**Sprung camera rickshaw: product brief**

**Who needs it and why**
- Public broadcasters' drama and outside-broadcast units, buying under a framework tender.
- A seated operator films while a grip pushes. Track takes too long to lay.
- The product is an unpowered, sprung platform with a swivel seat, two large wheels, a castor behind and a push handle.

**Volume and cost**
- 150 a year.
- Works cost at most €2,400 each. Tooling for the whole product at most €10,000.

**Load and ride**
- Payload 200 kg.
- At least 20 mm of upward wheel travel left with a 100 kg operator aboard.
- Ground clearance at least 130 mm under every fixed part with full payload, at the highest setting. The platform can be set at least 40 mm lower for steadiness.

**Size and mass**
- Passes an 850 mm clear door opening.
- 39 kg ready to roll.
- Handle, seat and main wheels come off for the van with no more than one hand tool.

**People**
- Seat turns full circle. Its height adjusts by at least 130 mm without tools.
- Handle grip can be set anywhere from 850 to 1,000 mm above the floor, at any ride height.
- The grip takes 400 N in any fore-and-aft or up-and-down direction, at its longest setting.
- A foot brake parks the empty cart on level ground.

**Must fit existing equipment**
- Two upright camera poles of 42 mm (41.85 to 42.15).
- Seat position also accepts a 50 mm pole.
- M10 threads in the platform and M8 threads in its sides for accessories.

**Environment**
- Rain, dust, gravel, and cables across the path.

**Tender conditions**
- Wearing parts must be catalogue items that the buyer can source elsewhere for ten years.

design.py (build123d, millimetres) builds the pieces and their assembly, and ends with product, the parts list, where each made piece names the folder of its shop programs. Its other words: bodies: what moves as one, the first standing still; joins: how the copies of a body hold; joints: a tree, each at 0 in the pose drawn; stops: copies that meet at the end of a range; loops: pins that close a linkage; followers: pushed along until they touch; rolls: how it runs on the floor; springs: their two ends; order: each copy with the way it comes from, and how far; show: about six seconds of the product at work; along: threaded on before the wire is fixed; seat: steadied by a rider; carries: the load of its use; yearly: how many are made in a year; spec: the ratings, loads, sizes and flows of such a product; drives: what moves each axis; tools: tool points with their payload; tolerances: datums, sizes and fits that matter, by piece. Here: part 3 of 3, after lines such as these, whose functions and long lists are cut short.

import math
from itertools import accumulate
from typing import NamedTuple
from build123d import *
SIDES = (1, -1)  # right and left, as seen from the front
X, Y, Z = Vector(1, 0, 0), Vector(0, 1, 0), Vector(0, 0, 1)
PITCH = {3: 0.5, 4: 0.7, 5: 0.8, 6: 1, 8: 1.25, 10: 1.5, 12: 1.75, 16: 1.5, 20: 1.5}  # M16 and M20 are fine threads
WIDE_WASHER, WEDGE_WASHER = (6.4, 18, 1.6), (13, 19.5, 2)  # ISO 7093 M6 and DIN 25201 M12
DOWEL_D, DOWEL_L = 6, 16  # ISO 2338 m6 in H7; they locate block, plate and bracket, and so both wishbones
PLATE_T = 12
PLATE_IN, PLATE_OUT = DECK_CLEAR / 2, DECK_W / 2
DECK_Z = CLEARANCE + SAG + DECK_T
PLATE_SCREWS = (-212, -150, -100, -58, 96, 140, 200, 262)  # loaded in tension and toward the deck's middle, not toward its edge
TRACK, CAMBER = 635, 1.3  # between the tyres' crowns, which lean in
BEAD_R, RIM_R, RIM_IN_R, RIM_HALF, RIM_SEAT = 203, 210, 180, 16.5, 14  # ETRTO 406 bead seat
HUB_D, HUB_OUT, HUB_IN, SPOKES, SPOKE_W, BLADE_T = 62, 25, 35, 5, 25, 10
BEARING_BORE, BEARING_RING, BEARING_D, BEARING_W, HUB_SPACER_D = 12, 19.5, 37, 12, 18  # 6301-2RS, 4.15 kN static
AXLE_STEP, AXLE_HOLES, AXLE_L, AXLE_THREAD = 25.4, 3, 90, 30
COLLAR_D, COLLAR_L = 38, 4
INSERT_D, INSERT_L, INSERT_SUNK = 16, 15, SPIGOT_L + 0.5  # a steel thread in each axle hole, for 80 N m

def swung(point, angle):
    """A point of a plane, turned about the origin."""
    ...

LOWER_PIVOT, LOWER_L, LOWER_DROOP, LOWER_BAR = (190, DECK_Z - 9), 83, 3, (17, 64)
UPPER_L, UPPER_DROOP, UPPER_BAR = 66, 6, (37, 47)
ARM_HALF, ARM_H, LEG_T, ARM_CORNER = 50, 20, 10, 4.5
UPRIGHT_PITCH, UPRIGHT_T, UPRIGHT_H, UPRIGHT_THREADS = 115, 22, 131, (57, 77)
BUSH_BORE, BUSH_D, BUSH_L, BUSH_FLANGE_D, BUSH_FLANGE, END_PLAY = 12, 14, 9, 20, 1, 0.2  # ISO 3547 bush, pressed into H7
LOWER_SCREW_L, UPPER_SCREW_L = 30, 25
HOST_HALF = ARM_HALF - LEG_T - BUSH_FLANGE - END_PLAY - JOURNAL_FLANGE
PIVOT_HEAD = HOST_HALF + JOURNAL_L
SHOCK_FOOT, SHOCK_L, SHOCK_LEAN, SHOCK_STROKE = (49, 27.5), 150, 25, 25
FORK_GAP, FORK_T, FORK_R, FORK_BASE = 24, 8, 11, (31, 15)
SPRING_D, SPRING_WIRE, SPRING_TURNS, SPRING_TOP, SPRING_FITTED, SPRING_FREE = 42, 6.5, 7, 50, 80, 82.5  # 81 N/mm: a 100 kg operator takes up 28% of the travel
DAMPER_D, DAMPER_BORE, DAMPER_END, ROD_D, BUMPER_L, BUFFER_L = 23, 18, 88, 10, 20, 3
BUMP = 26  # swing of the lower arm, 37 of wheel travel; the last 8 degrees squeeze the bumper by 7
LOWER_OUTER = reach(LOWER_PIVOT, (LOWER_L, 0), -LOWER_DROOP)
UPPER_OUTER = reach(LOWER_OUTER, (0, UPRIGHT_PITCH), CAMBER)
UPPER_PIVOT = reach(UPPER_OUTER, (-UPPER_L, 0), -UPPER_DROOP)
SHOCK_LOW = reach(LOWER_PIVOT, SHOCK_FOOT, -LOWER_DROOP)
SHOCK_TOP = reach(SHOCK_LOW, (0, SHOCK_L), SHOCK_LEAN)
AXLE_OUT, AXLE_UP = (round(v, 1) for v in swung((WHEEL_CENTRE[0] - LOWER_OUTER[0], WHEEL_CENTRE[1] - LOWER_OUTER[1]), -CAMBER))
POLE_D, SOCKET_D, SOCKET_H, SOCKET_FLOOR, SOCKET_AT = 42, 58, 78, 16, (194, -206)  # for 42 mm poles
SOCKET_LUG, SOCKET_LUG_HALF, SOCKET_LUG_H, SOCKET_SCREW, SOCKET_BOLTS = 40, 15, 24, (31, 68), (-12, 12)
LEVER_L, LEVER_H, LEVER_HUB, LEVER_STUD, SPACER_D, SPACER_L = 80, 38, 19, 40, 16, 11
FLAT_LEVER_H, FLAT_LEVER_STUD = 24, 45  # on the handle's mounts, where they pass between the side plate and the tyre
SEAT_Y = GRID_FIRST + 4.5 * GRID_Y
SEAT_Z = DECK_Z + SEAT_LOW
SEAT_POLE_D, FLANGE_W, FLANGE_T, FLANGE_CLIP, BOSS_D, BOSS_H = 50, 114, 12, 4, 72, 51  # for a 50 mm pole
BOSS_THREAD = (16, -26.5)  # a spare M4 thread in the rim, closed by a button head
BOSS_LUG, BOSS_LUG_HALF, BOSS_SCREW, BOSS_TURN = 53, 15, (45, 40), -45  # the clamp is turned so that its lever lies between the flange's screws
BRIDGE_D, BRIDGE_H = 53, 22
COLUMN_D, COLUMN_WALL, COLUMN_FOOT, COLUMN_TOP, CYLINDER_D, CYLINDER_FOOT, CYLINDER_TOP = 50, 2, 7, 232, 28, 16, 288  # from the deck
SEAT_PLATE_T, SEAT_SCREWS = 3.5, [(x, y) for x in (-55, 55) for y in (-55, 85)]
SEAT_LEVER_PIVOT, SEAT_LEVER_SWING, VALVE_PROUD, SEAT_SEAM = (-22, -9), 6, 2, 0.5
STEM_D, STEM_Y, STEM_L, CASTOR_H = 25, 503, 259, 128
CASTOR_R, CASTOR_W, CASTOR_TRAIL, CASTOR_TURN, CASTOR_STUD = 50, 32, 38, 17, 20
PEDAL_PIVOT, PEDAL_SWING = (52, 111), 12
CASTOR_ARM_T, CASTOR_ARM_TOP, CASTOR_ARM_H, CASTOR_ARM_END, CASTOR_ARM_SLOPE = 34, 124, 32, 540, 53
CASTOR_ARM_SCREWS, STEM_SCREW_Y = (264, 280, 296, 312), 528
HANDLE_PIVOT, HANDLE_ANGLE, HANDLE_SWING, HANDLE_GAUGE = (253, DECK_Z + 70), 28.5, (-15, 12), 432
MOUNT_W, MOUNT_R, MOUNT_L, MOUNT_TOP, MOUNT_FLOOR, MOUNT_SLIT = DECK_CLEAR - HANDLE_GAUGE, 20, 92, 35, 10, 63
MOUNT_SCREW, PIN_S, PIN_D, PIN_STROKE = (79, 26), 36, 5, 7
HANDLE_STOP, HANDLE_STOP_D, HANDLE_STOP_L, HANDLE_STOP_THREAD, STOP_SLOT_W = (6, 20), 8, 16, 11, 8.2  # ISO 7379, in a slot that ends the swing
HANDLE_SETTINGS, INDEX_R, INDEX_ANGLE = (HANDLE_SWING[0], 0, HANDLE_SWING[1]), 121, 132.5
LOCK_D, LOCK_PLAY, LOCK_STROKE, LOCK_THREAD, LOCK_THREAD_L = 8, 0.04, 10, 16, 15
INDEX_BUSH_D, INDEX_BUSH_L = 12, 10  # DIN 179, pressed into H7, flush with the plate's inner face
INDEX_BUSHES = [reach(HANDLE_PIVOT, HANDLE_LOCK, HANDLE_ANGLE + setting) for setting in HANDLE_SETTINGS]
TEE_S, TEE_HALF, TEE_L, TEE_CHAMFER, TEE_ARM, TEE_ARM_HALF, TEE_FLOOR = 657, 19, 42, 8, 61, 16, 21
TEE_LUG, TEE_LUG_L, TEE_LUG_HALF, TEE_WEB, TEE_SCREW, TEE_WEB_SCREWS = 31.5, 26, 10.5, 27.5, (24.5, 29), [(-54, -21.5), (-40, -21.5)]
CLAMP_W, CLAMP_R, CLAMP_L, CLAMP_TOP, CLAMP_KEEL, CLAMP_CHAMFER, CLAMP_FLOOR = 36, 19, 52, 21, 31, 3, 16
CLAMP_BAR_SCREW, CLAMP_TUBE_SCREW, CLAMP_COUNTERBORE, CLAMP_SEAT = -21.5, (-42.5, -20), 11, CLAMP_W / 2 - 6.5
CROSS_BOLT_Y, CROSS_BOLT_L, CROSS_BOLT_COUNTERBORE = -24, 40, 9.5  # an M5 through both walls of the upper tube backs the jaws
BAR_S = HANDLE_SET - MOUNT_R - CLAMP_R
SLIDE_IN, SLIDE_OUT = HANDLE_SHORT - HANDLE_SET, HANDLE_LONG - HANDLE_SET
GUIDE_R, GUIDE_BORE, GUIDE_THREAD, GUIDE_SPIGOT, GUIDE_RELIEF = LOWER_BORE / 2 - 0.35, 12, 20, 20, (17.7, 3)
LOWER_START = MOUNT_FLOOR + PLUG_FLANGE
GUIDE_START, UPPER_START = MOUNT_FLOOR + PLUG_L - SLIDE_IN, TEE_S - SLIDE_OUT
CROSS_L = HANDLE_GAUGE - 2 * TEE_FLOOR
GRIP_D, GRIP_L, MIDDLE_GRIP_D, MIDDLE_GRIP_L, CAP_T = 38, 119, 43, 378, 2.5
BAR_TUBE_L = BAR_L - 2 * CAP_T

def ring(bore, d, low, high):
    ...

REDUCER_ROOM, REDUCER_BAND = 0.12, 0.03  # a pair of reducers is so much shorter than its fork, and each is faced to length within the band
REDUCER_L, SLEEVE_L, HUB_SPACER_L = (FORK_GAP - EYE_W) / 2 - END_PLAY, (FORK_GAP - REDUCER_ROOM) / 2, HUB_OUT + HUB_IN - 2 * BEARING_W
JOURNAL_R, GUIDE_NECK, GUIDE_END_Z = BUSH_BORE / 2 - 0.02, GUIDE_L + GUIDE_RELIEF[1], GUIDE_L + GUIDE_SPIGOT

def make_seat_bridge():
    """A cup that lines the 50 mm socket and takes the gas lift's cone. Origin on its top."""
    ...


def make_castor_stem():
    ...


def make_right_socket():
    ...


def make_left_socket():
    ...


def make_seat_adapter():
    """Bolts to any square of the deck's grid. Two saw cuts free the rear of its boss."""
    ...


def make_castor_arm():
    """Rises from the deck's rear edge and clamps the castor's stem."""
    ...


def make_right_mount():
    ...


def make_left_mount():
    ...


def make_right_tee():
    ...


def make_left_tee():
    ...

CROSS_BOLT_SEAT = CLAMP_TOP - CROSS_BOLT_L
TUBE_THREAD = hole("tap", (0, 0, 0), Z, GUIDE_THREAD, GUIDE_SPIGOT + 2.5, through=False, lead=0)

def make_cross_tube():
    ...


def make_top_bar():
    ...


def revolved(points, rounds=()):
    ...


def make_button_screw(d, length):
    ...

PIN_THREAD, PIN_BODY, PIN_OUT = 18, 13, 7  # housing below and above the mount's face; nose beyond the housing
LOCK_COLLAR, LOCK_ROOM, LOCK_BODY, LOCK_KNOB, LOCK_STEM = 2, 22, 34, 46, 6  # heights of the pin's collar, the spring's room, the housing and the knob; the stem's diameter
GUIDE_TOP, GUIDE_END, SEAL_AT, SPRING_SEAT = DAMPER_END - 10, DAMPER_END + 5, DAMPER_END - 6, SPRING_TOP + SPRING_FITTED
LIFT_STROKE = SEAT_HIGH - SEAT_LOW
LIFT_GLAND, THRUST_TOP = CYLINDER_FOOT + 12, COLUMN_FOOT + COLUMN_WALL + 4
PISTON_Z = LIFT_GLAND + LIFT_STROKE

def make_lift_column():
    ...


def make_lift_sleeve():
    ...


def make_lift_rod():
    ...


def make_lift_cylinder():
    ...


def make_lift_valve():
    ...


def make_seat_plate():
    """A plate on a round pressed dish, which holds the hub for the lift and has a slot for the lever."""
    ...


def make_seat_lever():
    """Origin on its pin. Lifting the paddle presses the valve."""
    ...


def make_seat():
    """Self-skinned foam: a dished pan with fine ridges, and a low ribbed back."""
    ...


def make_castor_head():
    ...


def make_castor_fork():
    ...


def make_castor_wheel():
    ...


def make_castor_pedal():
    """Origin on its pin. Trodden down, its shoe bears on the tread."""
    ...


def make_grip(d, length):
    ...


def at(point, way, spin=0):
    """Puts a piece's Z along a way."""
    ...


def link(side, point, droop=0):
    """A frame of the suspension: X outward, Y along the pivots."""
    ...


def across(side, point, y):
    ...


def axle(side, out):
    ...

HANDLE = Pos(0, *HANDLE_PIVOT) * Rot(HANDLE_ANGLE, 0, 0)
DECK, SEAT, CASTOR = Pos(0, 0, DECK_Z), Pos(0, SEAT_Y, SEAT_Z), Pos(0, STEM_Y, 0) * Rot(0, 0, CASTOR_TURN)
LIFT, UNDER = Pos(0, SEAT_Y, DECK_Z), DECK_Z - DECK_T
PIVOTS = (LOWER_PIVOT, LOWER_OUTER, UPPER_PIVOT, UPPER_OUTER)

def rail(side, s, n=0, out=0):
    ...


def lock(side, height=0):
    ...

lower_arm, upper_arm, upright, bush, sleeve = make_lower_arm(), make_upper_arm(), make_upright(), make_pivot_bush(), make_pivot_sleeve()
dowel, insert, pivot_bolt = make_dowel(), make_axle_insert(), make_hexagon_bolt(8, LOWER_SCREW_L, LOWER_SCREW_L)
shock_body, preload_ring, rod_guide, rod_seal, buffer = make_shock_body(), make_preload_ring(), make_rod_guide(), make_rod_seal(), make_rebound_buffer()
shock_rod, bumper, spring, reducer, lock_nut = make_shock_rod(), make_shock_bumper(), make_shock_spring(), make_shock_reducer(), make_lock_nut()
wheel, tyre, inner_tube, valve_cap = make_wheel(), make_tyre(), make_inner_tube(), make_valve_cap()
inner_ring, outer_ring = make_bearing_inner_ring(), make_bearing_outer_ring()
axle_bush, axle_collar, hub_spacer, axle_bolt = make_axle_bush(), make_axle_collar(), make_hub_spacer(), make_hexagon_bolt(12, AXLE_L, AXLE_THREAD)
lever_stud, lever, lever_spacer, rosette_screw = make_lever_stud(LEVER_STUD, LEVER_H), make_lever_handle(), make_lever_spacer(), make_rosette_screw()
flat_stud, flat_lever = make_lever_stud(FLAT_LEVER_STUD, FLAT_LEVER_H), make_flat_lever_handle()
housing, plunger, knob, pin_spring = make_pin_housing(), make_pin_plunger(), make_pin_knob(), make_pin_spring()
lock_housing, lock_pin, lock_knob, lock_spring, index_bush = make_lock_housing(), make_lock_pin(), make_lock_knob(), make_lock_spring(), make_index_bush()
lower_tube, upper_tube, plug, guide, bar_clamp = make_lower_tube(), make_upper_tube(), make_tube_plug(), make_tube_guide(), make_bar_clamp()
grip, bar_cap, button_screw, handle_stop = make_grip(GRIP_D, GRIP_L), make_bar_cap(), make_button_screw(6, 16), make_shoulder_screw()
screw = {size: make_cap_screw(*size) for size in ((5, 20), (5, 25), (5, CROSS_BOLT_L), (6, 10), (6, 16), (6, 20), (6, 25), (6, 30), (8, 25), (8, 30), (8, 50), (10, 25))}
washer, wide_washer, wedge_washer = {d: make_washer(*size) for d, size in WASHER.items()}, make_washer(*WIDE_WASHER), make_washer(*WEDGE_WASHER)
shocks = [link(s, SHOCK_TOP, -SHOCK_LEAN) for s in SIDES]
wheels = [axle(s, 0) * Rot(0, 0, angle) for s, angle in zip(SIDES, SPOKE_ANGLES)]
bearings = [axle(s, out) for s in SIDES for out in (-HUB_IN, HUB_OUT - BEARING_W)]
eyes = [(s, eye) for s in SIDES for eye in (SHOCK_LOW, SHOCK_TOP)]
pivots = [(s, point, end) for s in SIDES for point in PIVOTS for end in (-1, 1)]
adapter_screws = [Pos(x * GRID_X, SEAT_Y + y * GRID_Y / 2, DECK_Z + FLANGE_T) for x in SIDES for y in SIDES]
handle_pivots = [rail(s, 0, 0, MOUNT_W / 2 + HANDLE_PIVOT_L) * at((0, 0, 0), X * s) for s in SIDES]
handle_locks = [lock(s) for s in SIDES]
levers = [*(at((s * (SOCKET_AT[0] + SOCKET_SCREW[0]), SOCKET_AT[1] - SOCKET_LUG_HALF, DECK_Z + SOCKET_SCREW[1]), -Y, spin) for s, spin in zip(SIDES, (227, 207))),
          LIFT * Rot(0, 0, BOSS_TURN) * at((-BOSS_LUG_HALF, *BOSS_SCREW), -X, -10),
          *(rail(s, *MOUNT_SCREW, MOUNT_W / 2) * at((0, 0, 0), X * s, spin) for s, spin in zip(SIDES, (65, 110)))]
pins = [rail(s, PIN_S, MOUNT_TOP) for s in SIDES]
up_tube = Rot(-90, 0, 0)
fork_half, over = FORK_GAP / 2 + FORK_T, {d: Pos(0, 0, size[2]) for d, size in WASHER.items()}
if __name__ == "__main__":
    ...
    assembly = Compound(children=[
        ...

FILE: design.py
        *[link(s, UPPER_PIVOT, UPPER_DROOP) * upper_arm for s in SIDES],  # Upper arm
        *[link(s, LOWER_OUTER, -CAMBER) * upright for s in SIDES],  # Upright
        *[link(s, LOWER_OUTER, -CAMBER) * at((UPRIGHT_T / 2 - INSERT_SUNK, 0, AXLE_UP + AXLE_STEP * k), -X) * insert for s in SIDES for k in range(AXLE_HOLES)],  # Axle insert
        *[at(across(s, point, end * (ARM_HALF - LEG_T)), Y * end) * bush for s, point, end in pivots],  # Pivot bush
        *[at(across(s, point, end * HOST_HALF), Y * end) * sleeve for s, point, end in pivots],  # Pivot sleeve
        *[at(across(s, point, end * PIVOT_HEAD), Y * end) * pivot_bolt for s, point, end in pivots if point == LOWER_PIVOT],  # Lower pivot bolt
        *[at(across(s, point, end * PIVOT_HEAD), Y * end) * screw[8, LOWER_SCREW_L] for s, point, end in pivots if point == LOWER_OUTER],  # Lower pivot screw
        *[at(across(s, point, end * PIVOT_HEAD), Y * end) * screw[8, UPPER_SCREW_L] for s, point, end in pivots if point in PIVOTS[2:]],  # Upper pivot screw
        *[place * shock_body for place in shocks],  # Shock body
        *[place * preload_ring for place in shocks],  # Preload ring
        *[place * rod_guide for place in shocks],  # Rod guide
        *[place * Pos(0, 0, -SEAL_AT) * rod_seal for place in shocks],  # Rod seal
        *[place * shock_rod for place in shocks],  # Shock rod
        *[place * bumper for place in shocks],  # Shock bumper
        *[place * buffer for place in shocks],  # Rebound buffer
        *[place * Pos(0, 0, -SPRING_SEAT) * spring for place in shocks],  # Shock spring
        *[at(across(s, eye, end * FORK_GAP / 2), Y * -end) * reducer for s, eye in eyes for end in (-1, 1)],  # Shock reducer
        *[at(across(s, eye, -fork_half), -Y) * screw[8, 50] for s, eye in eyes],  # Shock bolt
        *[at(across(s, eye, fork_half), Y) * lock_nut for s, eye in eyes],  # Shock nut
        *[place * wheel for place in wheels],  # Wheel
        *[place * tyre for place in wheels],  # Tyre
        *[place * inner_tube for place in wheels],  # Inner tube
        *[place * at((5 - RIM_IN_R, 0, 0), X) * valve_cap for place in wheels],  # Valve cap
        *[place * inner_ring for place in bearings],  # Bearing inner ring
        *[place * outer_ring for place in bearings],  # Bearing outer ring

        *[axle(s, BEARING_W - HUB_IN) * hub_spacer for s in SIDES],  # Hub spacer
        *[axle(s, -HUB_IN) * Rot(180, 0, 0) * axle_bush for s in SIDES],  # Axle bush
        *[axle(s, HUB_OUT + COLLAR_L) * Rot(180, 0, 0) * axle_collar for s in SIDES],  # Axle collar
        *[axle(s, HUB_OUT + COLLAR_L) * wedge_washer for s in SIDES],  # Axle washer
        *[axle(s, HUB_OUT + COLLAR_L + WEDGE_WASHER[2]) * axle_bolt for s in SIDES],  # Axle bolt
        Pos(SOCKET_AT[0], SOCKET_AT[1], DECK_Z) * make_right_socket(),  # Right socket-1
        Pos(-SOCKET_AT[0], SOCKET_AT[1], DECK_Z) * make_left_socket(),  # Left socket-1
        *[at((s * SOCKET_AT[0], SOCKET_AT[1] + y, UNDER), -Z) * screw[8, 30] for s in SIDES for y in SOCKET_BOLTS],  # Socket screw
        *[place * lever_spacer for place in levers],  # Lever spacer
        *[place * Pos(0, 0, SPACER_L) * lever_stud for place in levers[:3]],  # Lever stud
        *[place * Pos(0, 0, SPACER_L) * lever for place in levers[:3]],  # Lever handle
        *[place * Pos(0, 0, SPACER_L) * flat_stud for place in levers[3:]],  # Flat lever stud
        *[place * Pos(0, 0, SPACER_L) * flat_lever for place in levers[3:]],  # Flat lever handle
        LIFT * make_seat_adapter(),  # Seat adapter-1
        *[place * washer[10] for place in adapter_screws],  # Adapter washer
        *[place * over[10] * screw[10, 25] for place in adapter_screws],  # Adapter screw
        LIFT * Pos(*BOSS_THREAD, BOSS_H) * make_button_screw(4, 8),  # Rim screw-1
        LIFT * at((0, 0, BOSS_H + BRIDGE_H), -Z) * make_seat_bridge(),  # Seat bridge-1
        LIFT * make_lift_column(),  # Lift column-1
        LIFT * make_lift_sleeve(),  # Lift sleeve-1
        LIFT * revolved(ring(8.1, 20, COLUMN_FOOT + COLUMN_WALL, THRUST_TOP)),  # Lift thrust bearing-1
        LIFT * revolved(ring(10, 26, THRUST_TOP, CYLINDER_FOOT)),  # Lift buffer-1
        LIFT * revolved(ring(8, 18, COLUMN_FOOT - 1.7, COLUMN_FOOT - 0.2)),  # Lift clip-1
        LIFT * make_lift_rod(),  # Lift rod-1
        LIFT * make_lift_cylinder(),  # Lift cylinder-1
        LIFT * make_lift_valve(),  # Lift valve-1
        SEAT * make_seat_plate(),  # Seat plate-1
        SEAT * Pos(SEAT_LEVER_PIVOT[0], 0, SEAT_LEVER_PIVOT[1]) * make_seat_lever(),  # Seat lever-1
        SEAT * make_seat(),  # Seat-1
        *[SEAT * at((x, y, -SEAT_PLATE_T), -Z) * button_screw for x, y in SEAT_SCREWS],  # Seat screw
        DECK * make_castor_arm(),  # Castor arm-1
        *[at((0, y, UNDER), -Z) * screw[8, 30] for y in CASTOR_ARM_SCREWS],  # Castor arm screw
        DECK * at((CASTOR_ARM_T / 2, STEM_SCREW_Y, CASTOR_ARM_TOP - CASTOR_ARM_H / 2), X) * screw[8, 30],  # Stem screw-1
        Pos(0, STEM_Y, CASTOR_H) * make_castor_stem(),  # Castor stem-1
        CASTOR * make_castor_head(),  # Castor head-1
        CASTOR * make_castor_fork(),  # Castor fork-1
        CASTOR * at((0, CASTOR_TRAIL, CASTOR_R), X) * make_castor_wheel(),  # Castor wheel-1
        CASTOR * Pos(0, *PEDAL_PIVOT) * make_castor_pedal(),  # Castor pedal-1
        rail(1, 0) * make_right_mount(),  # Right mount-1
        rail(-1, 0) * make_left_mount(),  # Left mount-1
        *[place * wide_washer for place in handle_pivots],  # Handle pivot washer
        *[place * Pos(0, 0, WIDE_WASHER[2]) * screw[6, 16] for place in handle_pivots],  # Handle pivot screw
        *[rail(s, *HANDLE_STOP, MOUNT_W / 2 + PLATE_T + END_PLAY) * at((0, 0, 0), X * s) * handle_stop for s in SIDES],  # Handle stop screw
        *[at((s * PLATE_IN, *point), X * s) * index_bush for s in SIDES for point in INDEX_BUSHES],  # Index bush
        *[place * lock_housing for place in handle_locks],  # Lock housing
        *[place * lock_pin for place in handle_locks],  # Lock pin
        *[place * lock_knob for place in handle_locks],  # Lock knob
        *[place * Pos(0, 0, LOCK_COLLAR) * lock_spring for place in handle_locks],  # Lock spring
        *[place * housing for place in pins],  # Pull pin housing
        *[place * plunger for place in pins],  # Pull pin plunger
        *[place * knob for place in pins],  # Pull pin knob
        *[place * Pos(0, 0, -12) * pin_spring for place in pins],  # Pull pin spring
        *[rail(s, LOWER_START) * up_tube * lower_tube for s in SIDES],  # Lower tube
        *[rail(s, MOUNT_FLOOR) * up_tube * plug for s in SIDES],  # Tube plug
        rail(1, TEE_S) * make_right_tee(),  # Right tee-1
        rail(-1, TEE_S) * make_left_tee(),  # Left tee-1
        HANDLE * at((-CROSS_L / 2, TEE_S, 0), X) * make_cross_tube(),  # Cross tube-1
        *[rail(s, TEE_S + end * TEE_SCREW[1], TEE_LUG_HALF, TEE_SCREW[0]) * screw[6, 20] for s in SIDES for end in (-1, 1)],  # Tee screw
        *[rail(s, TEE_S + y, -TEE_LUG_HALF, x) * Rot(180, 0, 0) * screw[5, 20] for s in SIDES for x, y in TEE_WEB_SCREWS],  # Cross tube screw
        *[rail(s, UPPER_START) * up_tube * upper_tube for s in SIDES],  # Upper tube
        *[rail(s, GUIDE_START) * up_tube * guide for s in SIDES],  # Tube guide
        *[rail(s, BAR_S) * bar_clamp for s in SIDES],  # Bar clamp
        *[rail(s, BAR_S + CLAMP_R, CLAMP_BAR_SCREW) * up_tube * screw[6, 30] for s in SIDES],  # Bar screw
        *[rail(s, BAR_S) * at((CLAMP_SEAT, *CLAMP_TUBE_SCREW), X) * screw[6, 25] for s in SIDES],  # Upper tube screw
        *[rail(s, BAR_S) * at((0, CROSS_BOLT_Y, CROSS_BOLT_SEAT), -Z) * screw[5, CROSS_BOLT_L] for s in SIDES],  # Cross bolt
        HANDLE * at((-BAR_TUBE_L / 2, BAR_S, 0), X) * make_top_bar(),  # Top bar-1
        HANDLE * at((-MIDDLE_GRIP_L / 2, BAR_S, 0), X) * make_grip(MIDDLE_GRIP_D, MIDDLE_GRIP_L),  # Middle grip-1
        *[HANDLE * at((s * (BAR_TUBE_L / 2 - GRIP_L), BAR_S, 0), X * s) * grip for s in SIDES],  # Grip
        *[HANDLE * at((s * BAR_TUBE_L / 2, BAR_S, 0), X * s) * bar_cap for s in SIDES],  # Bar cap
    ])


def named(piece, first, last=None):
    return [f"{piece}-{n}" for n in range(first, (last or first) + 1)]


def of(k, **counts):
    """The copies of side k (1 right, 2 left), given how many of each piece a side has."""
    return [copy for piece, n in counts.items() for copy in named(piece.replace("_", " "), n * (k - 1) + 1, n * k)]


def put(copies, way=None, travel=60, **more):
    return {"put": [copies] if isinstance(copies, str) else copies, **({"from": list(way), "travel": travel} if way else {}), **more}


def group(name, *steps):
    return {"group": name, "steps": list(steps)}


def made(folder, material="aluminium 6061-T6", finish="black anodised", **more):
    return {"folder": folder, "material": material, "finish": finish, **more}


def bought(name, finish="zinc steel", material="steel C45", **more):
    return {"bought": name, "finish": finish, "material": material, **more}


def thread(male, d, start, end):
    return {"male": male, "d": d, "pitch": PITCH[d], "from": list(start), "to": list(end)}


def hinge(name, on, moves, point, axis, **more):
    return {"name": name, "type": "hinge", "on": on, "moves": moves, "at": list(point), "axis": list(axis), **more}


def slide(name, on, moves, point, axis, **more):
    return {**hinge(name, on, moves, point, axis, **more), "type": "slide"}


SHOCK = f"hydraulic coil-over shock {SHOCK_L} x {SHOCK_STROKE}, spring 81 N/mm, {SPRING_FREE} free"
WHEEL, BEARING = "mag wheel 20 x 1.75 with tyre and tube, hub 60 long for 6301 bearings", "sealed ball bearing 6301-2RS, 12 x 37 x 12"
GAS_LIFT = f"chair gas lift DIN 4550 class 4, heavy duty for 200 kg, column 50 x {COLUMN_WALL}, 350 N, {LIFT_STROKE} stroke"
LEVER, FLAT_LEVER = f"adjustable clamping lever M8 x {LEVER_STUD}", f"flat adjustable clamping lever M8 x {FLAT_LEVER_STUD}"
PULL_PIN, SEAT_PLATE = "index plunger M10, pin 5, with red knob", "heavy-duty seat plate with release lever"
SWIVEL_CASTOR = "swivel castor 100 x 32 with brake, stud M12"
HANDLE_PIN = f"index plunger M{LOCK_THREAD} x 1.5 with rest position, hardened and ground pin {LOCK_D}, stroke {LOCK_STROKE}"
SIDE_NAMES = [(1, 1, "right"), (2, -1, "left")]
UP_TUBE, OFF_TUBE = Vector(0, *swung((1, 0), HANDLE_ANGLE)), Vector(0, *swung((0, 1), HANDLE_ANGLE))


def shock_way(side):
    x, z = swung((0, 1), SHOCK_LEAN)
    return Vector(side * x, 0, z)


def locks(drawn):
    return {f"{side} handle lock": drawn for _, _, side in SIDE_NAMES}


def pivot_sets(k):
    """Bushes, sleeves and screws of one side: lower inner, lower outer, upper inner, upper outer, each front and rear."""
    return of(k, Pivot_bush=8), of(k, Pivot_sleeve=8), of(k, Lower_pivot_bolt=2, Lower_pivot_screw=2, Upper_pivot_screw=4)


def corner_bodies(k, side):
    bushes, sleeves, screws = pivot_sets(k)
    return {
        f"{side} lower arm": [*of(k, Lower_arm=1), *bushes[:4], *of(k, Shock_reducer=4)[:2], of(k, Shock_bolt=2)[0], of(k, Shock_nut=2)[0]],
        f"{side} upper arm": [*of(k, Upper_arm=1), *bushes[4:]],
        f"{side} upright": [*of(k, Upright=1, Axle_insert=AXLE_HOLES, Axle_bolt=1, Axle_washer=1, Axle_bush=1, Axle_collar=1, Hub_spacer=1, Bearing_inner_ring=2),
                            *sleeves[2:4], *sleeves[6:], *screws[2:4], *screws[6:]],
        f"{side} wheel": of(k, Wheel=1, Tyre=1, Inner_tube=1, Valve_cap=1, Bearing_outer_ring=2),
        f"{side} shock body": of(k, Shock_body=1, Preload_ring=1, Rod_guide=1, Rod_seal=1),
        f"{side} shock rod": of(k, Shock_rod=1, Shock_bumper=1, Rebound_buffer=1, Shock_spring=1),
        f"{side} pull pin": of(k, Pull_pin_plunger=1, Pull_pin_knob=1),
        f"{side} handle lock": of(k, Lock_pin=1, Lock_knob=1)}


def corner_joints(k, s, side):
    return [hinge(f"{side} suspension", "frame", f"{side} lower arm", across(s, LOWER_PIVOT, 0), Y * -s, range=[0, BUMP], holds_by="load"),  # the ground lifts it against the spring
            hinge(f"{side} upright", f"{side} lower arm", f"{side} upright", across(s, LOWER_OUTER, 0), Y * -s),
            hinge(f"{side} upper arm", "frame", f"{side} upper arm", across(s, UPPER_PIVOT, 0), Y * -s),
            hinge(f"{side} shock eye", "frame", f"{side} shock body", across(s, SHOCK_TOP, 0), Y * -s),
            slide(f"{side} shock", f"{side} shock body", f"{side} shock rod", across(s, SHOCK_TOP, 0) - shock_way(s) * DAMPER_END, shock_way(s), range=[0, SHOCK_STROKE]),
            hinge(f"{side} wheel", f"{side} upright", f"{side} wheel", axle(s, 0).position, axle(s, 0).z_axis.direction * s),
            slide(f"{side} pull pin", "handle", f"{side} pull pin", rail(s, PIN_S, MOUNT_TOP).position, OFF_TUBE, range=[0, PIN_STROKE]),
            # The knob's quarter turn to its rest position has no joint
            slide(f"{side} handle lock", "handle", f"{side} handle lock", lock(s).position, X * -s, range=[0, LOCK_STROKE])]


def corner_steps(k, s, side):
    """One side's suspension."""
    (bushes, sleeves, screws), reducers, bolts, nuts = pivot_sets(k), of(k, Shock_reducer=4), of(k, Shock_bolt=2), of(k, Shock_nut=2)
    out = X * s
    return [
        group(f"{side} shock", put(of(k, Shock_body=1, Preload_ring=1, Rod_guide=1, Rod_seal=1, Shock_spring=1, Shock_rod=1, Shock_bumper=1, Rebound_buffer=1)),
              put(reducers[::2], -Y, 15), put(reducers[1::2], Y, 15)),
        group(f"{side} lower link", put(of(k, Lower_arm=1)), put(bushes[0:4:2], Y, 14), put(bushes[1:4:2], -Y, 14), put(sleeves[0], Y, 15), put(sleeves[1], -Y, 15),
              put(of(k, Pivot_block=1), -out, 30), put(screws[0], -Y, 35), put(screws[1], Y, 35), put(of(k, Block_dowel=2), Z, 10),
              put(f"@{side} shock", shock_way(s), 40), put(bolts[0], -Y, 55), put(nuts[0], Y, 12)),
        put(f"@{side} lower link", path=[list(Z * -10), list(out * 130)]), put(of(k, Block_washer=4), Z, 10), put(of(k, Block_screw=4), Z, 35),
        group(f"{side} upper link", put(of(k, Upper_arm=1)), put(bushes[4::2], Y, 14), put(bushes[5::2], -Y, 14), put(sleeves[4], Y, 15), put(sleeves[5], -Y, 15),
              put(of(k, Shock_bracket=1), -out, 45), put(screws[4], -Y, 30), put(screws[5], Y, 30)),
        group(f"{side} wall", put(of(k, Side_plate=1)), put(of(k, Plate_dowel=2), -Z, 10), put(of(k, Bracket_dowel=2, Index_bush=len(INDEX_BUSHES)), -out, 12),
              put(f"@{side} upper link", -out, 60), put(of(k, Bracket_screw=6), out, 30), put(of(k, Bracket_foot_screw=2), -out, 30),
              put(of(k, Rosette=1), -out, 10), put(of(k, Rosette_screw=2), -out, 15), put(of(k, Stop_washer=1), out, 10), put(of(k, Stop_screw=1), out, 15)),
        put(f"@{side} wall", Z, 180), put(of(k, Plate_screw=len(PLATE_SCREWS)), -Z, 35), put(bolts[1], -Y, 55), put(nuts[1], Y, 12),
        put(of(k, Gusset=1, Brace=2), Z, 30), put(of(k, Gusset_side_screw=1, Brace_side_screw=2), out, 30), put(of(k, Gusset_foot_screw=1, Brace_foot_screw=2), -Z, 35),
        group(f"{side} upright", put(of(k, Upright=1)), put(of(k, Axle_insert=AXLE_HOLES), axle(s, 0).z_axis.direction, 20)),
        put(sleeves[2::4], Y, 15), put(sleeves[3::4], -Y, 15), put(f"@{side} upright", out, 30), put(screws[2::4], -Y, 35), put(screws[3::4], Y, 35)]


def wheel_steps(k, s, side):
    inner, outer, out = of(k, Bearing_inner_ring=2), of(k, Bearing_outer_ring=2), axle(s, 0).z_axis.direction
    return [group(f"{side} wheel", put(of(k, Wheel=1, Tyre=1, Inner_tube=1, Valve_cap=1)), put([inner[0], outer[0]], -out, 15), put(of(k, Hub_spacer=1), out, 55), put([inner[1], outer[1]], out, 15)),
            put(of(k, Axle_bush=1), out, 10), put(f"@{side} wheel", out, 60), put(of(k, Axle_collar=1), out, 10), put(of(k, Axle_washer=1), out, 10), put(of(k, Axle_bolt=1), out, 95)]


def lever_steps(n, way):
    return [put(f"Lever spacer-{n}", way, 20), put([f"Lever stud-{n}", f"Lever handle-{n}"], way, 50)]


def mount_steps(k, s, side):
    out = X * s
    return [put(f"{side.title()} mount-1", -out, 30), put(of(k, Handle_pivot_washer=1), out, 10), put(of(k, Handle_pivot_screw=1, Handle_stop_screw=1), out, 30),
            put(of(k, Lock_housing=1, Lock_pin=1, Lock_knob=1, Lock_spring=1), -out, 30),
            put(f"Lever spacer-{3 + k}", out, 20), put(of(k, Flat_lever_stud=1, Flat_lever_handle=1), out, 50)]


product = {
    "name": "Sprung camera rickshaw",
    "yearly": 150,
    "pieces": {
        **{name: made(name.lower().replace(" ", "_")) for name in (
            "Deck", "Gusset", "Brace", "Pivot block", "Shock bracket", "Lower arm", "Upper arm", "Upright", "Right socket", "Left socket", "Seat adapter", "Castor arm",
            "Castor stem", "Right mount", "Left mount", "Cross tube", "Top bar", "Right tee", "Left tee", "Bar clamp")},
        **{name: made(name.lower().replace(" ", "_"), "alloy steel 42CrMo4", "zinc steel") for name in ("Shock reducer", "Axle bush", "Axle collar", "Hub spacer")},
        **{name: made(name.lower().replace(" ", "_"), finish="aluminium") for name in ("Seat bridge", "Tube plug")},
        "Side plate": made("side_plate", "aluminium 7075-T6"),  # its threads take the accessories
        "Pivot sleeve": made("pivot_sleeve", "alloy steel 42CrMo4", "nickel"),
        "Lever spacer": made("lever_spacer", "stainless steel 303", "stainless steel"),
        "Lower tube": made("lower_tube", "aluminium 7075-T6"),  # one side can carry more than the whole 400 N
        "Upper tube": made("upper_tube", "aluminium 7075-T6", threads=[thread(False, GUIDE_THREAD, Z * 0, Z * TUBE_THREAD.depth)]),
        "Tube guide": made("tube_guide", "alloy steel 42CrMo4", "nickel", threads=[thread(True, GUIDE_THREAD, Z * GUIDE_NECK, Z * GUIDE_END_Z)]),
        **{name: {"bought": size, "finish": "stainless steel"} for name, size in {
            "Plate screw": "ISO4762 M6x30", "Gusset foot screw": "ISO4762 M5x25", "Gusset side screw": "ISO4762 M5x20", "Rosette screw": "ISO10642 M3x10",
            "Stop washer": "ISO7089 M6", "Stop screw": "ISO4762 M6x10", "Block washer": "ISO7089 M6", "Block screw": "ISO4762 M6x30",
            "Bracket screw": "ISO4762 M6x25", "Shock bolt": "ISO4762 M8x50", "Shock nut": "ISO7040 M8",
            "Socket screw": "ISO4762 M8x30", "Adapter washer": "ISO7089 M10", "Adapter screw": "ISO4762 M10x25", "Rim screw": "ISO7380 M4x8", "Seat screw": "ISO7380 M6x16",
            "Castor arm screw": "ISO4762 M8x30", "Stem screw": "ISO4762 M8x30", "Brace foot screw": "ISO4762 M8x30", "Brace side screw": "ISO4762 M6x25",
            "Handle pivot screw": "ISO4762 M6x16", "Tee screw": "ISO4762 M6x20", "Cross tube screw": "ISO4762 M5x20",
            "Bar screw": "ISO4762 M6x30", "Upper tube screw": "ISO4762 M6x25"}.items()},
        **{name: {"bought": size, "finish": "zinc steel"} for name, size in {  # grade 8.8; the bolts in the deck's notches take an open spanner
            "Lower pivot bolt": f"ISO4017 M8x{LOWER_SCREW_L}", "Lower pivot screw": f"ISO4762 M8x{LOWER_SCREW_L}", "Upper pivot screw": f"ISO4762 M8x{UPPER_SCREW_L}"}.items()},
        **{name: {"bought": size, "finish": "blackened steel"} for name, size in {"Bracket foot screw": "ISO4762 M6x25", "Cross bolt": f"ISO4762 M5x{CROSS_BOLT_L}"}.items()},
        **{name: {"bought": f"ISO2338 {DOWEL_D}x{DOWEL_L}", "finish": "stainless steel"} for name in ("Plate dowel", "Block dowel", "Bracket dowel")},
        **{name: bought(BEARING, "steel", "bearing steel 100Cr6", grams=grams) for name, grams in (("Bearing inner ring", 17), ("Bearing outer ring", 43))},
        "Handle pivot washer": bought("wide washer ISO 7093 M6", "stainless steel", "stainless steel 304"),
        "Handle stop screw": bought(f"shoulder screw ISO 7379 {HANDLE_STOP_D} x {HANDLE_STOP_L}, M6", material="alloy steel 42CrMo4",
                                    threads=[thread(True, 6, Z * -HANDLE_STOP_L, Z * -(HANDLE_STOP_L + HANDLE_STOP_THREAD))]),
        "Pivot bush": bought(f"flanged bush ISO 3547 {BUSH_BORE} x {BUSH_D} x {BUSH_L}, bronze lined with PTFE", "bronze", "phosphor bronze"),
        "Axle insert": bought(f"key-locking thread insert M12 in M16 x 1.5, {INSERT_L} long", material="alloy steel 42CrMo4",
                              threads=[thread(True, INSERT_D, Z * 0, Z * INSERT_L), thread(False, 12, Z * 0, Z * INSERT_L)]),
        "Axle washer": bought("wedge-lock washer pair DIN 25201 M12", "stainless steel", "stainless steel 316"),  # the pair is drawn as one ring
        "Axle bolt": bought("hexagon bolt DIN 931 M12 x 90, 10.9", material="alloy steel 42CrMo4", threads=[thread(True, 12, Z * (AXLE_THREAD - AXLE_L), Z * -AXLE_L)]),
        "Rosette": bought("rosette 35, 60 teeth", "stainless steel", "stainless steel 304"),
        "Shock body": bought(SHOCK, "black anodised", "aluminium 7075-T6"),
        "Preload ring": bought(SHOCK, "black anodised", "aluminium 6061-T6"),
        "Rod guide": bought(SHOCK, "blackened steel"),
        "Rod seal": bought(SHOCK, "black rubber", "rubber NBR"),
        "Shock rod": bought(SHOCK, "blackened steel", "alloy steel 42CrMo4"),
        "Shock bumper": bought(SHOCK, "black rubber", "rubber NR"),
        "Rebound buffer": bought(SHOCK, "black rubber", "rubber NBR"),
        "Shock spring": bought(SHOCK, "black paint", "spring steel"),
        "Wheel": bought(WHEEL, "black plastic", "PA6-GF30"),
        "Tyre": bought(WHEEL, "black rubber", "rubber NR"),
        "Inner tube": bought(WHEEL, "black rubber", "rubber"),
        "Valve cap": bought(WHEEL, "black plastic", "PP"),
        "Lever stud": bought(LEVER, threads=[thread(True, 8, Z * 0, Z * -LEVER_STUD)]),
        "Lever handle": bought(LEVER, "black paint", "zinc"),
        "Flat lever stud": bought(FLAT_LEVER, threads=[thread(True, 8, Z * 0, Z * -FLAT_LEVER_STUD)]),
        "Flat lever handle": bought(FLAT_LEVER, "black paint", "zinc"),
        "Pull pin housing": bought(PULL_PIN, "blackened steel", threads=[thread(True, 10, Z * 0, Z * -PIN_THREAD)]),
        "Pull pin plunger": bought(PULL_PIN),
        "Pull pin knob": bought(PULL_PIN, "#d8203c plastic", "PA6"),
        "Pull pin spring": bought(PULL_PIN, "stainless steel", "stainless spring steel 301"),
        "Lock housing": bought(HANDLE_PIN, "blackened steel", threads=[thread(True, LOCK_THREAD, Z * 0, Z * -LOCK_THREAD_L)]),
        "Lock pin": bought(HANDLE_PIN, "blackened steel"),
        "Lock knob": bought(HANDLE_PIN, "black plastic", "PA6"),
        "Lock spring": bought(HANDLE_PIN, "stainless steel", "stainless spring steel 301"),
        "Index bush": bought(f"hardened drill bush DIN 179 {LOCK_D} x {INDEX_BUSH_D} x {INDEX_BUSH_L}", "blackened steel", "case-hardening steel 16MnCr5"),
        "Lift column": bought(GAS_LIFT, "black paint", "structural steel S355"),
        "Lift sleeve": bought(GAS_LIFT, "black plastic", "acetal (POM)"),
        "Lift thrust bearing": bought(GAS_LIFT, "steel", "bearing steel 100Cr6"),
        "Lift buffer": bought(GAS_LIFT, "black rubber", "rubber NR"),
        "Lift clip": bought(GAS_LIFT, "blackened steel", "spring steel"),
        "Lift rod": bought(GAS_LIFT, "chrome"),
        "Lift cylinder": bought(GAS_LIFT, "blackened steel"),
        "Lift valve": bought(GAS_LIFT, "white plastic", "acetal (POM)"),
        "Seat plate": bought(SEAT_PLATE, "black paint", "structural steel S355"),
        "Seat lever": bought(SEAT_PLATE, "black paint", "mild steel S235", grams=75),
        "Seat": bought("polyurethane stool seat with low back, on a steel core", "#25272c plastic", "PP", grams=1900, threads=[thread(False, 6, (*p, 0), (*p, 14)) for p in SEAT_SCREWS]),
        "Castor head": bought(SWIVEL_CASTOR, threads=[thread(True, 12, Z * CASTOR_H, Z * (CASTOR_H + CASTOR_STUD))]),
        "Castor fork": bought(SWIVEL_CASTOR),
        "Castor wheel": bought(SWIVEL_CASTOR, "dark grey plastic", "PA6"),  # its polyurethane tread is drawn as one with its core
        "Castor pedal": bought(SWIVEL_CASTOR),
        "Grip": bought("foam grip 27 x 38 x 119", "black foam", "foam"),
        "Middle grip": bought("foam grip 27 x 43 x 378", "black foam", "foam"),
        "Bar cap": bought("ribbed tube plug 28 x 2", "black plastic", "LDPE")},
    # Clamp levers and clamp screws are drawn tight and have no joints of their own; nor has the choice of axle hole or seat square
    "bodies": {
        "frame": ["Deck-1"],
        **{name: copies for k, _, side in SIDE_NAMES for name, copies in corner_bodies(k, side).items()},
        "lift rod": ["Lift rod-1", "Lift buffer-1", "Lift clip-1"],
        "seat": ["Lift cylinder-1", "Seat plate-1", "Seat-1", *named("Seat screw", 1, 4)],
        "seat lever": ["Seat lever-1"],
        "lift valve": ["Lift valve-1"],
        "castor stem": ["Castor stem-1", "Castor head-1"],
        "castor fork": ["Castor fork-1"],
        "castor wheel": ["Castor wheel-1"],
        "castor pedal": ["Castor pedal-1"],
        "handle": ["Right mount-1", "Left mount-1", "Right tee-1", "Left tee-1", "Cross tube-1", *named("Lever spacer", 4, 5),
                   *(c for k in (1, 2) for c in of(k, Handle_pivot_washer=1, Handle_pivot_screw=1, Handle_stop_screw=1, Flat_lever_stud=1, Flat_lever_handle=1,
                                                   Lock_housing=1, Lock_spring=1, Pull_pin_housing=1, Pull_pin_spring=1, Lower_tube=1, Tube_plug=1, Tee_screw=2, Cross_tube_screw=2))],
        "handle top": ["Top bar-1", "Middle grip-1", *(c for k in (1, 2) for c in of(k, Upper_tube=1, Tube_guide=1, Bar_clamp=1, Bar_screw=1, Upper_tube_screw=1, Cross_bolt=1, Grip=1, Bar_cap=1))]},
    # Screws that are not undone in use, and the tube guides, are set with medium thread locker, which is not listed
    "joins": [
        *([f"Pivot bush-{n + 1}", f"{'Upper' if n % 8 > 3 else 'Lower'} arm-{n // 8 + 1}", "press"] for n in range(16)),
        *([ring_, f"Wheel-{k}", "press"] for k in (1, 2) for ring_ in of(k, Bearing_outer_ring=2)),
        *([copy, f"Side plate-{k}", "press"] for k in (1, 2) for copy in of(k, Plate_dowel=2, Bracket_dowel=2, Index_bush=len(INDEX_BUSHES))),
        *([dowel_, f"Pivot block-{k}", "press"] for k in (1, 2) for dowel_ in of(k, Block_dowel=2)),
        *([f"Tyre-{k}", f"Wheel-{k}", "press"] for k in (1, 2)),
        ["Seat bridge-1", "Seat adapter-1", "clamp"],
        ["Lift column-1", "Seat bridge-1", "press"], ["Seat plate-1", "Lift cylinder-1", "press"],  # both are self-holding tapers, the upper one drawn straight
        *(join for k, _, side in SIDE_NAMES for join in (
            [f"Lower tube-{k}", f"{side.title()} mount-1", "clamp"], [f"Lower tube-{k}", f"{side.title()} tee-1", "clamp"], ["Cross tube-1", f"{side.title()} tee-1", "clamp"],
            [f"Upper tube-{k}", f"Bar clamp-{k}", "clamp"], ["Top bar-1", f"Bar clamp-{k}", "clamp"], [f"Tube plug-{k}", f"Lower tube-{k}", "glue"],
            [f"Grip-{k}", "Top bar-1", "press"], [f"Bar cap-{k}", "Top bar-1", "press"])),
        ["Middle grip-1", "Top bar-1", "press"]],  # the grips hold by their stretch
    "joints": [
        hinge("handle angle", "frame", "handle", HANDLE.position, X, range=list(HANDLE_SWING), holds_by=["Lock pin-1", "Index bush-2"], after=locks(LOCK_STROKE)),
        slide("handle length", "handle", "handle top", rail(1, TEE_S).position, UP_TUBE, range=[SLIDE_IN, SLIDE_OUT], holds_by=["Right tee-1", "Upper tube-1"]),
        *(joint for names in SIDE_NAMES for joint in corner_joints(*names)),
        hinge("seat swivel", "frame", "lift rod", LIFT.position + Z * COLUMN_FOOT, Z),
        slide("seat lift", "lift rod", "seat", LIFT.position + Z * PISTON_Z, Z, range=[0, LIFT_STROKE], holds_by=["Lift cylinder-1", "Lift rod-1"]),
        hinge("seat lever", "seat", "seat lever", SEAT.position + Vector(SEAT_LEVER_PIVOT[0], 0, SEAT_LEVER_PIVOT[1]), Y, range=[0, SEAT_LEVER_SWING], holds_by="hand"),
        slide("lift valve", "seat", "lift valve", LIFT.position + Z * CYLINDER_TOP, Z, range=[-2.5, 0]),
        # With the rear lifted, the stem also goes 64 further down, and then pulls out
        slide("castor height", "frame", "castor stem", (0, STEM_Y, DECK_Z + CASTOR_ARM_TOP), Z, range=[0, DECK_Z + CASTOR_ARM_TOP - CASTOR_ARM_H - CASTOR_H],
              holds_by=["Castor arm-1", "Castor stem-1"], comes_out=True),
        hinge("castor swivel", "castor stem", "castor fork", (0, STEM_Y, 110), Z),
        hinge("castor wheel", "castor fork", "castor wheel", (CASTOR * Pos(0, CASTOR_TRAIL, CASTOR_R)).position, CASTOR.x_axis.direction),
        hinge("castor brake", "castor fork", "castor pedal", (CASTOR * Pos(0, *PEDAL_PIVOT)).position, -CASTOR.x_axis.direction, range=[0, PEDAL_SWING], holds_by=["Castor pedal-1", "Castor fork-1"])],
    "loops": [loop for _, s, side in SIDE_NAMES for loop in (
        {"between": [f"{side} upper arm", f"{side} upright"], "at": list(across(s, UPPER_OUTER, 0)), "axis": [0, 1, 0]},
        {"between": [f"{side} shock rod", f"{side} lower arm"], "at": list(across(s, SHOCK_LOW, 0)), "axis": [0, 1, 0]})],
    "followers": [{"joint": "lift valve", "between": ["Lift valve-1", "Seat lever-1"], "toward": 1}],
    "stops": [
        *(stop for k, _, side in SIDE_NAMES for stop in (
            {"joint": f"{side} suspension", "at": 0, "between": [f"Rebound buffer-{k}", f"Rod guide-{k}"]},
            {"joint": f"{side} suspension", "at": BUMP, "between": [f"Shock bumper-{k}", f"Rod guide-{k}"]},
            *({"joint": f"{side} handle lock", "at": end, "between": [f"Lock pin-{k}", f"Lock housing-{k}"]} for end in (0, LOCK_STROKE)),
            *({"joint": f"{side} pull pin", "at": end, "between": [f"Pull pin plunger-{k}", f"Pull pin housing-{k}"]} for end in (0, PIN_STROKE)))),
        *({"joint": "handle angle", "at": end, "between": ["Handle stop screw-1", "Side plate-1"]} for end in HANDLE_SWING),
        {"joint": "handle length", "at": SLIDE_IN, "between": ["Tube guide-1", "Tube plug-1"]},
        {"joint": "handle length", "at": SLIDE_OUT, "between": ["Tube guide-1", "Right tee-1"]},
        {"joint": "seat lift", "at": 0, "between": ["Lift cylinder-1", "Lift buffer-1"]},
        {"joint": "seat lift", "at": LIFT_STROKE, "between": ["Lift cylinder-1", "Lift rod-1"]},
        {"joint": "castor brake", "at": PEDAL_SWING, "between": ["Castor pedal-1", "Castor wheel-1"]}],
    "springs": [spring_ for k, s, side in SIDE_NAMES for spring_ in (
        {"copy": f"Shock spring-{k}", "from": [f"{side} shock body", list(across(s, SHOCK_TOP, 0) - shock_way(s) * SPRING_TOP)],
         "to": [f"{side} shock rod", list(across(s, SHOCK_TOP, 0) - shock_way(s) * SPRING_SEAT)]},
        {"copy": f"Lock spring-{k}", "from": ["handle", list(lock(s, LOCK_ROOM).position)], "to": [f"{side} handle lock", list(lock(s, LOCK_COLLAR).position)]},
        {"copy": f"Pull pin spring-{k}", "from": ["handle", list(rail(s, PIN_S, MOUNT_TOP + 9).position)], "to": [f"{side} pull pin", list(rail(s, PIN_S, MOUNT_TOP - 12).position)]})],
    "rolls": {"along": [0, -1, 0], "wheels": [["right wheel", "Tyre-1"], ["left wheel", "Tyre-2"], ["castor wheel", "Castor wheel-1"]]},

    "order": [
        put("Deck-1"),
        *(step for names in SIDE_NAMES for step in corner_steps(*names)),
        put(["Right socket-1", "Left socket-1"], -Y, 160), put(named("Socket screw", 1, 4), -Z, 35), *lever_steps(1, -Y), *lever_steps(2, -Y),
        *(step for names in SIDE_NAMES for step in mount_steps(*names)),
        put("Castor arm-1", Z, 30), put(named("Castor arm screw", 1, 4), -Z, 35),
        group("castor", put(["Castor head-1", "Castor fork-1", "Castor wheel-1", "Castor pedal-1"]), put("Castor stem-1", Z, 25)),
        put("@castor", -Z, 100), put("Stem screw-1", X, 40),
        *(step for names in SIDE_NAMES for step in wheel_steps(*names)),
        group("seat adapter", put("Seat adapter-1"), put("Rim screw-1", Z, 12), put("Seat bridge-1", Z, 50), *lever_steps(3, -X.rotate(Axis.Z, BOSS_TURN))),
        put("@seat adapter", Z, 30), put(named("Adapter washer", 1, 4), Z, 10), put(named("Adapter screw", 1, 4), Z, 35),
        put([f"Lift {name}-1" for name in ("column", "sleeve", "thrust bearing", "buffer", "clip", "rod", "cylinder", "valve")], Z, 70),
        group("seat", put("Seat-1"), put(["Seat plate-1", "Seat lever-1"], -Z, 20), put(named("Seat screw", 1, 4), -Z, 15)), put("@seat", Z, 50),
        group("top bar", put("Top bar-1"), put("Middle grip-1", X, 560), *(step for k, s, _ in SIDE_NAMES for step in (
            put(f"Bar clamp-{k}", X * s, 175), put(f"Grip-{k}", X * s, 125), put(f"Bar cap-{k}", X * s, 20)))),
        *(step for k, s, side in SIDE_NAMES for step in (
            group(f"{side} upper tube", put(f"Upper tube-{k}"), put(f"Tube guide-{k}", -UP_TUBE, 25)),
            group(f"{side} lower tube", put(f"Lower tube-{k}"), put(f"Tube plug-{k}", -UP_TUBE, 40)))),
        group("handle", put("Cross tube-1"), *(step for k, s, side in SIDE_NAMES for step in (
            put(f"{side.title()} tee-1", X * s, 45), put(of(k, Cross_tube_screw=2), -OFF_TUBE, 25), put(f"@{side} upper tube", -UP_TUBE, 420),
            put(f"@{side} lower tube", -UP_TUBE, 345), put(of(k, Tee_screw=2), OFF_TUBE, 25))),
            put("@top bar", UP_TUBE, 40), put(named("Cross bolt", 1, 2), -OFF_TUBE, 55), put(named("Bar screw", 1, 2), UP_TUBE, 35), put(named("Upper tube screw", 1, 2), X, 40)),
        put("@handle", UP_TUBE, 90), *(put(of(k, Pull_pin_housing=1, Pull_pin_plunger=1, Pull_pin_knob=1, Pull_pin_spring=1), OFF_TUBE, 30) for k in (1, 2))],
    "show": [
        {"move": {"seat lever": SEAT_LEVER_SWING, **locks(LOCK_STROKE)}, "seconds": 0.4},
        {"move": {"seat lift": 110, "handle length": 160, "handle angle": HANDLE_SETTINGS[-1]}, "seconds": 1.1},
        {"move": {"seat lever": 0, **locks(0)}, "seconds": 0.4},
        {"move": {"castor swivel": -CASTOR_TURN, "roll": 350, "seat swivel": -50}, "seconds": 1.3},
        {"move": {"roll": 550, "right suspension": 18}, "seconds": 0.6},
        {"move": {"roll": 750, "right suspension": 0, "left suspension": 18}, "seconds": 0.6},
        {"move": {"roll": 1100, "left suspension": 0, "seat swivel": 130}, "seconds": 1.5},
        {"move": {"castor brake": PEDAL_SWING}, "seconds": 0.4}],
    "tolerances": {"Shock reducer": {"general": "ISO 2768-mK", "datums": [[6, 0, 0], [0, 0, SLEEVE_L / 2]], "features": [{"at": [5, 0, SLEEVE_L], "place": REDUCER_BAND}]}},
    "drives": [],  # pushed by hand: it has no motor, cable or board
    "carries": [{"on": ["Seat-1"], "newtons": 1960}],  # with a rider aboard, the pusher keeps hold of the handle
    "tools": [{"on": "Seat-1", "at": [0, SEAT_Y, SEAT_Z + 50], "payload_kg": 200}],
    "spec": {"grams": 39000, "mates": [["Deck-1", "M10"], ["Side plate-1", "M8"]], "loads": [{"on": "Top bar-1", "newtons": 400, "way": [0, -1, 0]}]}}
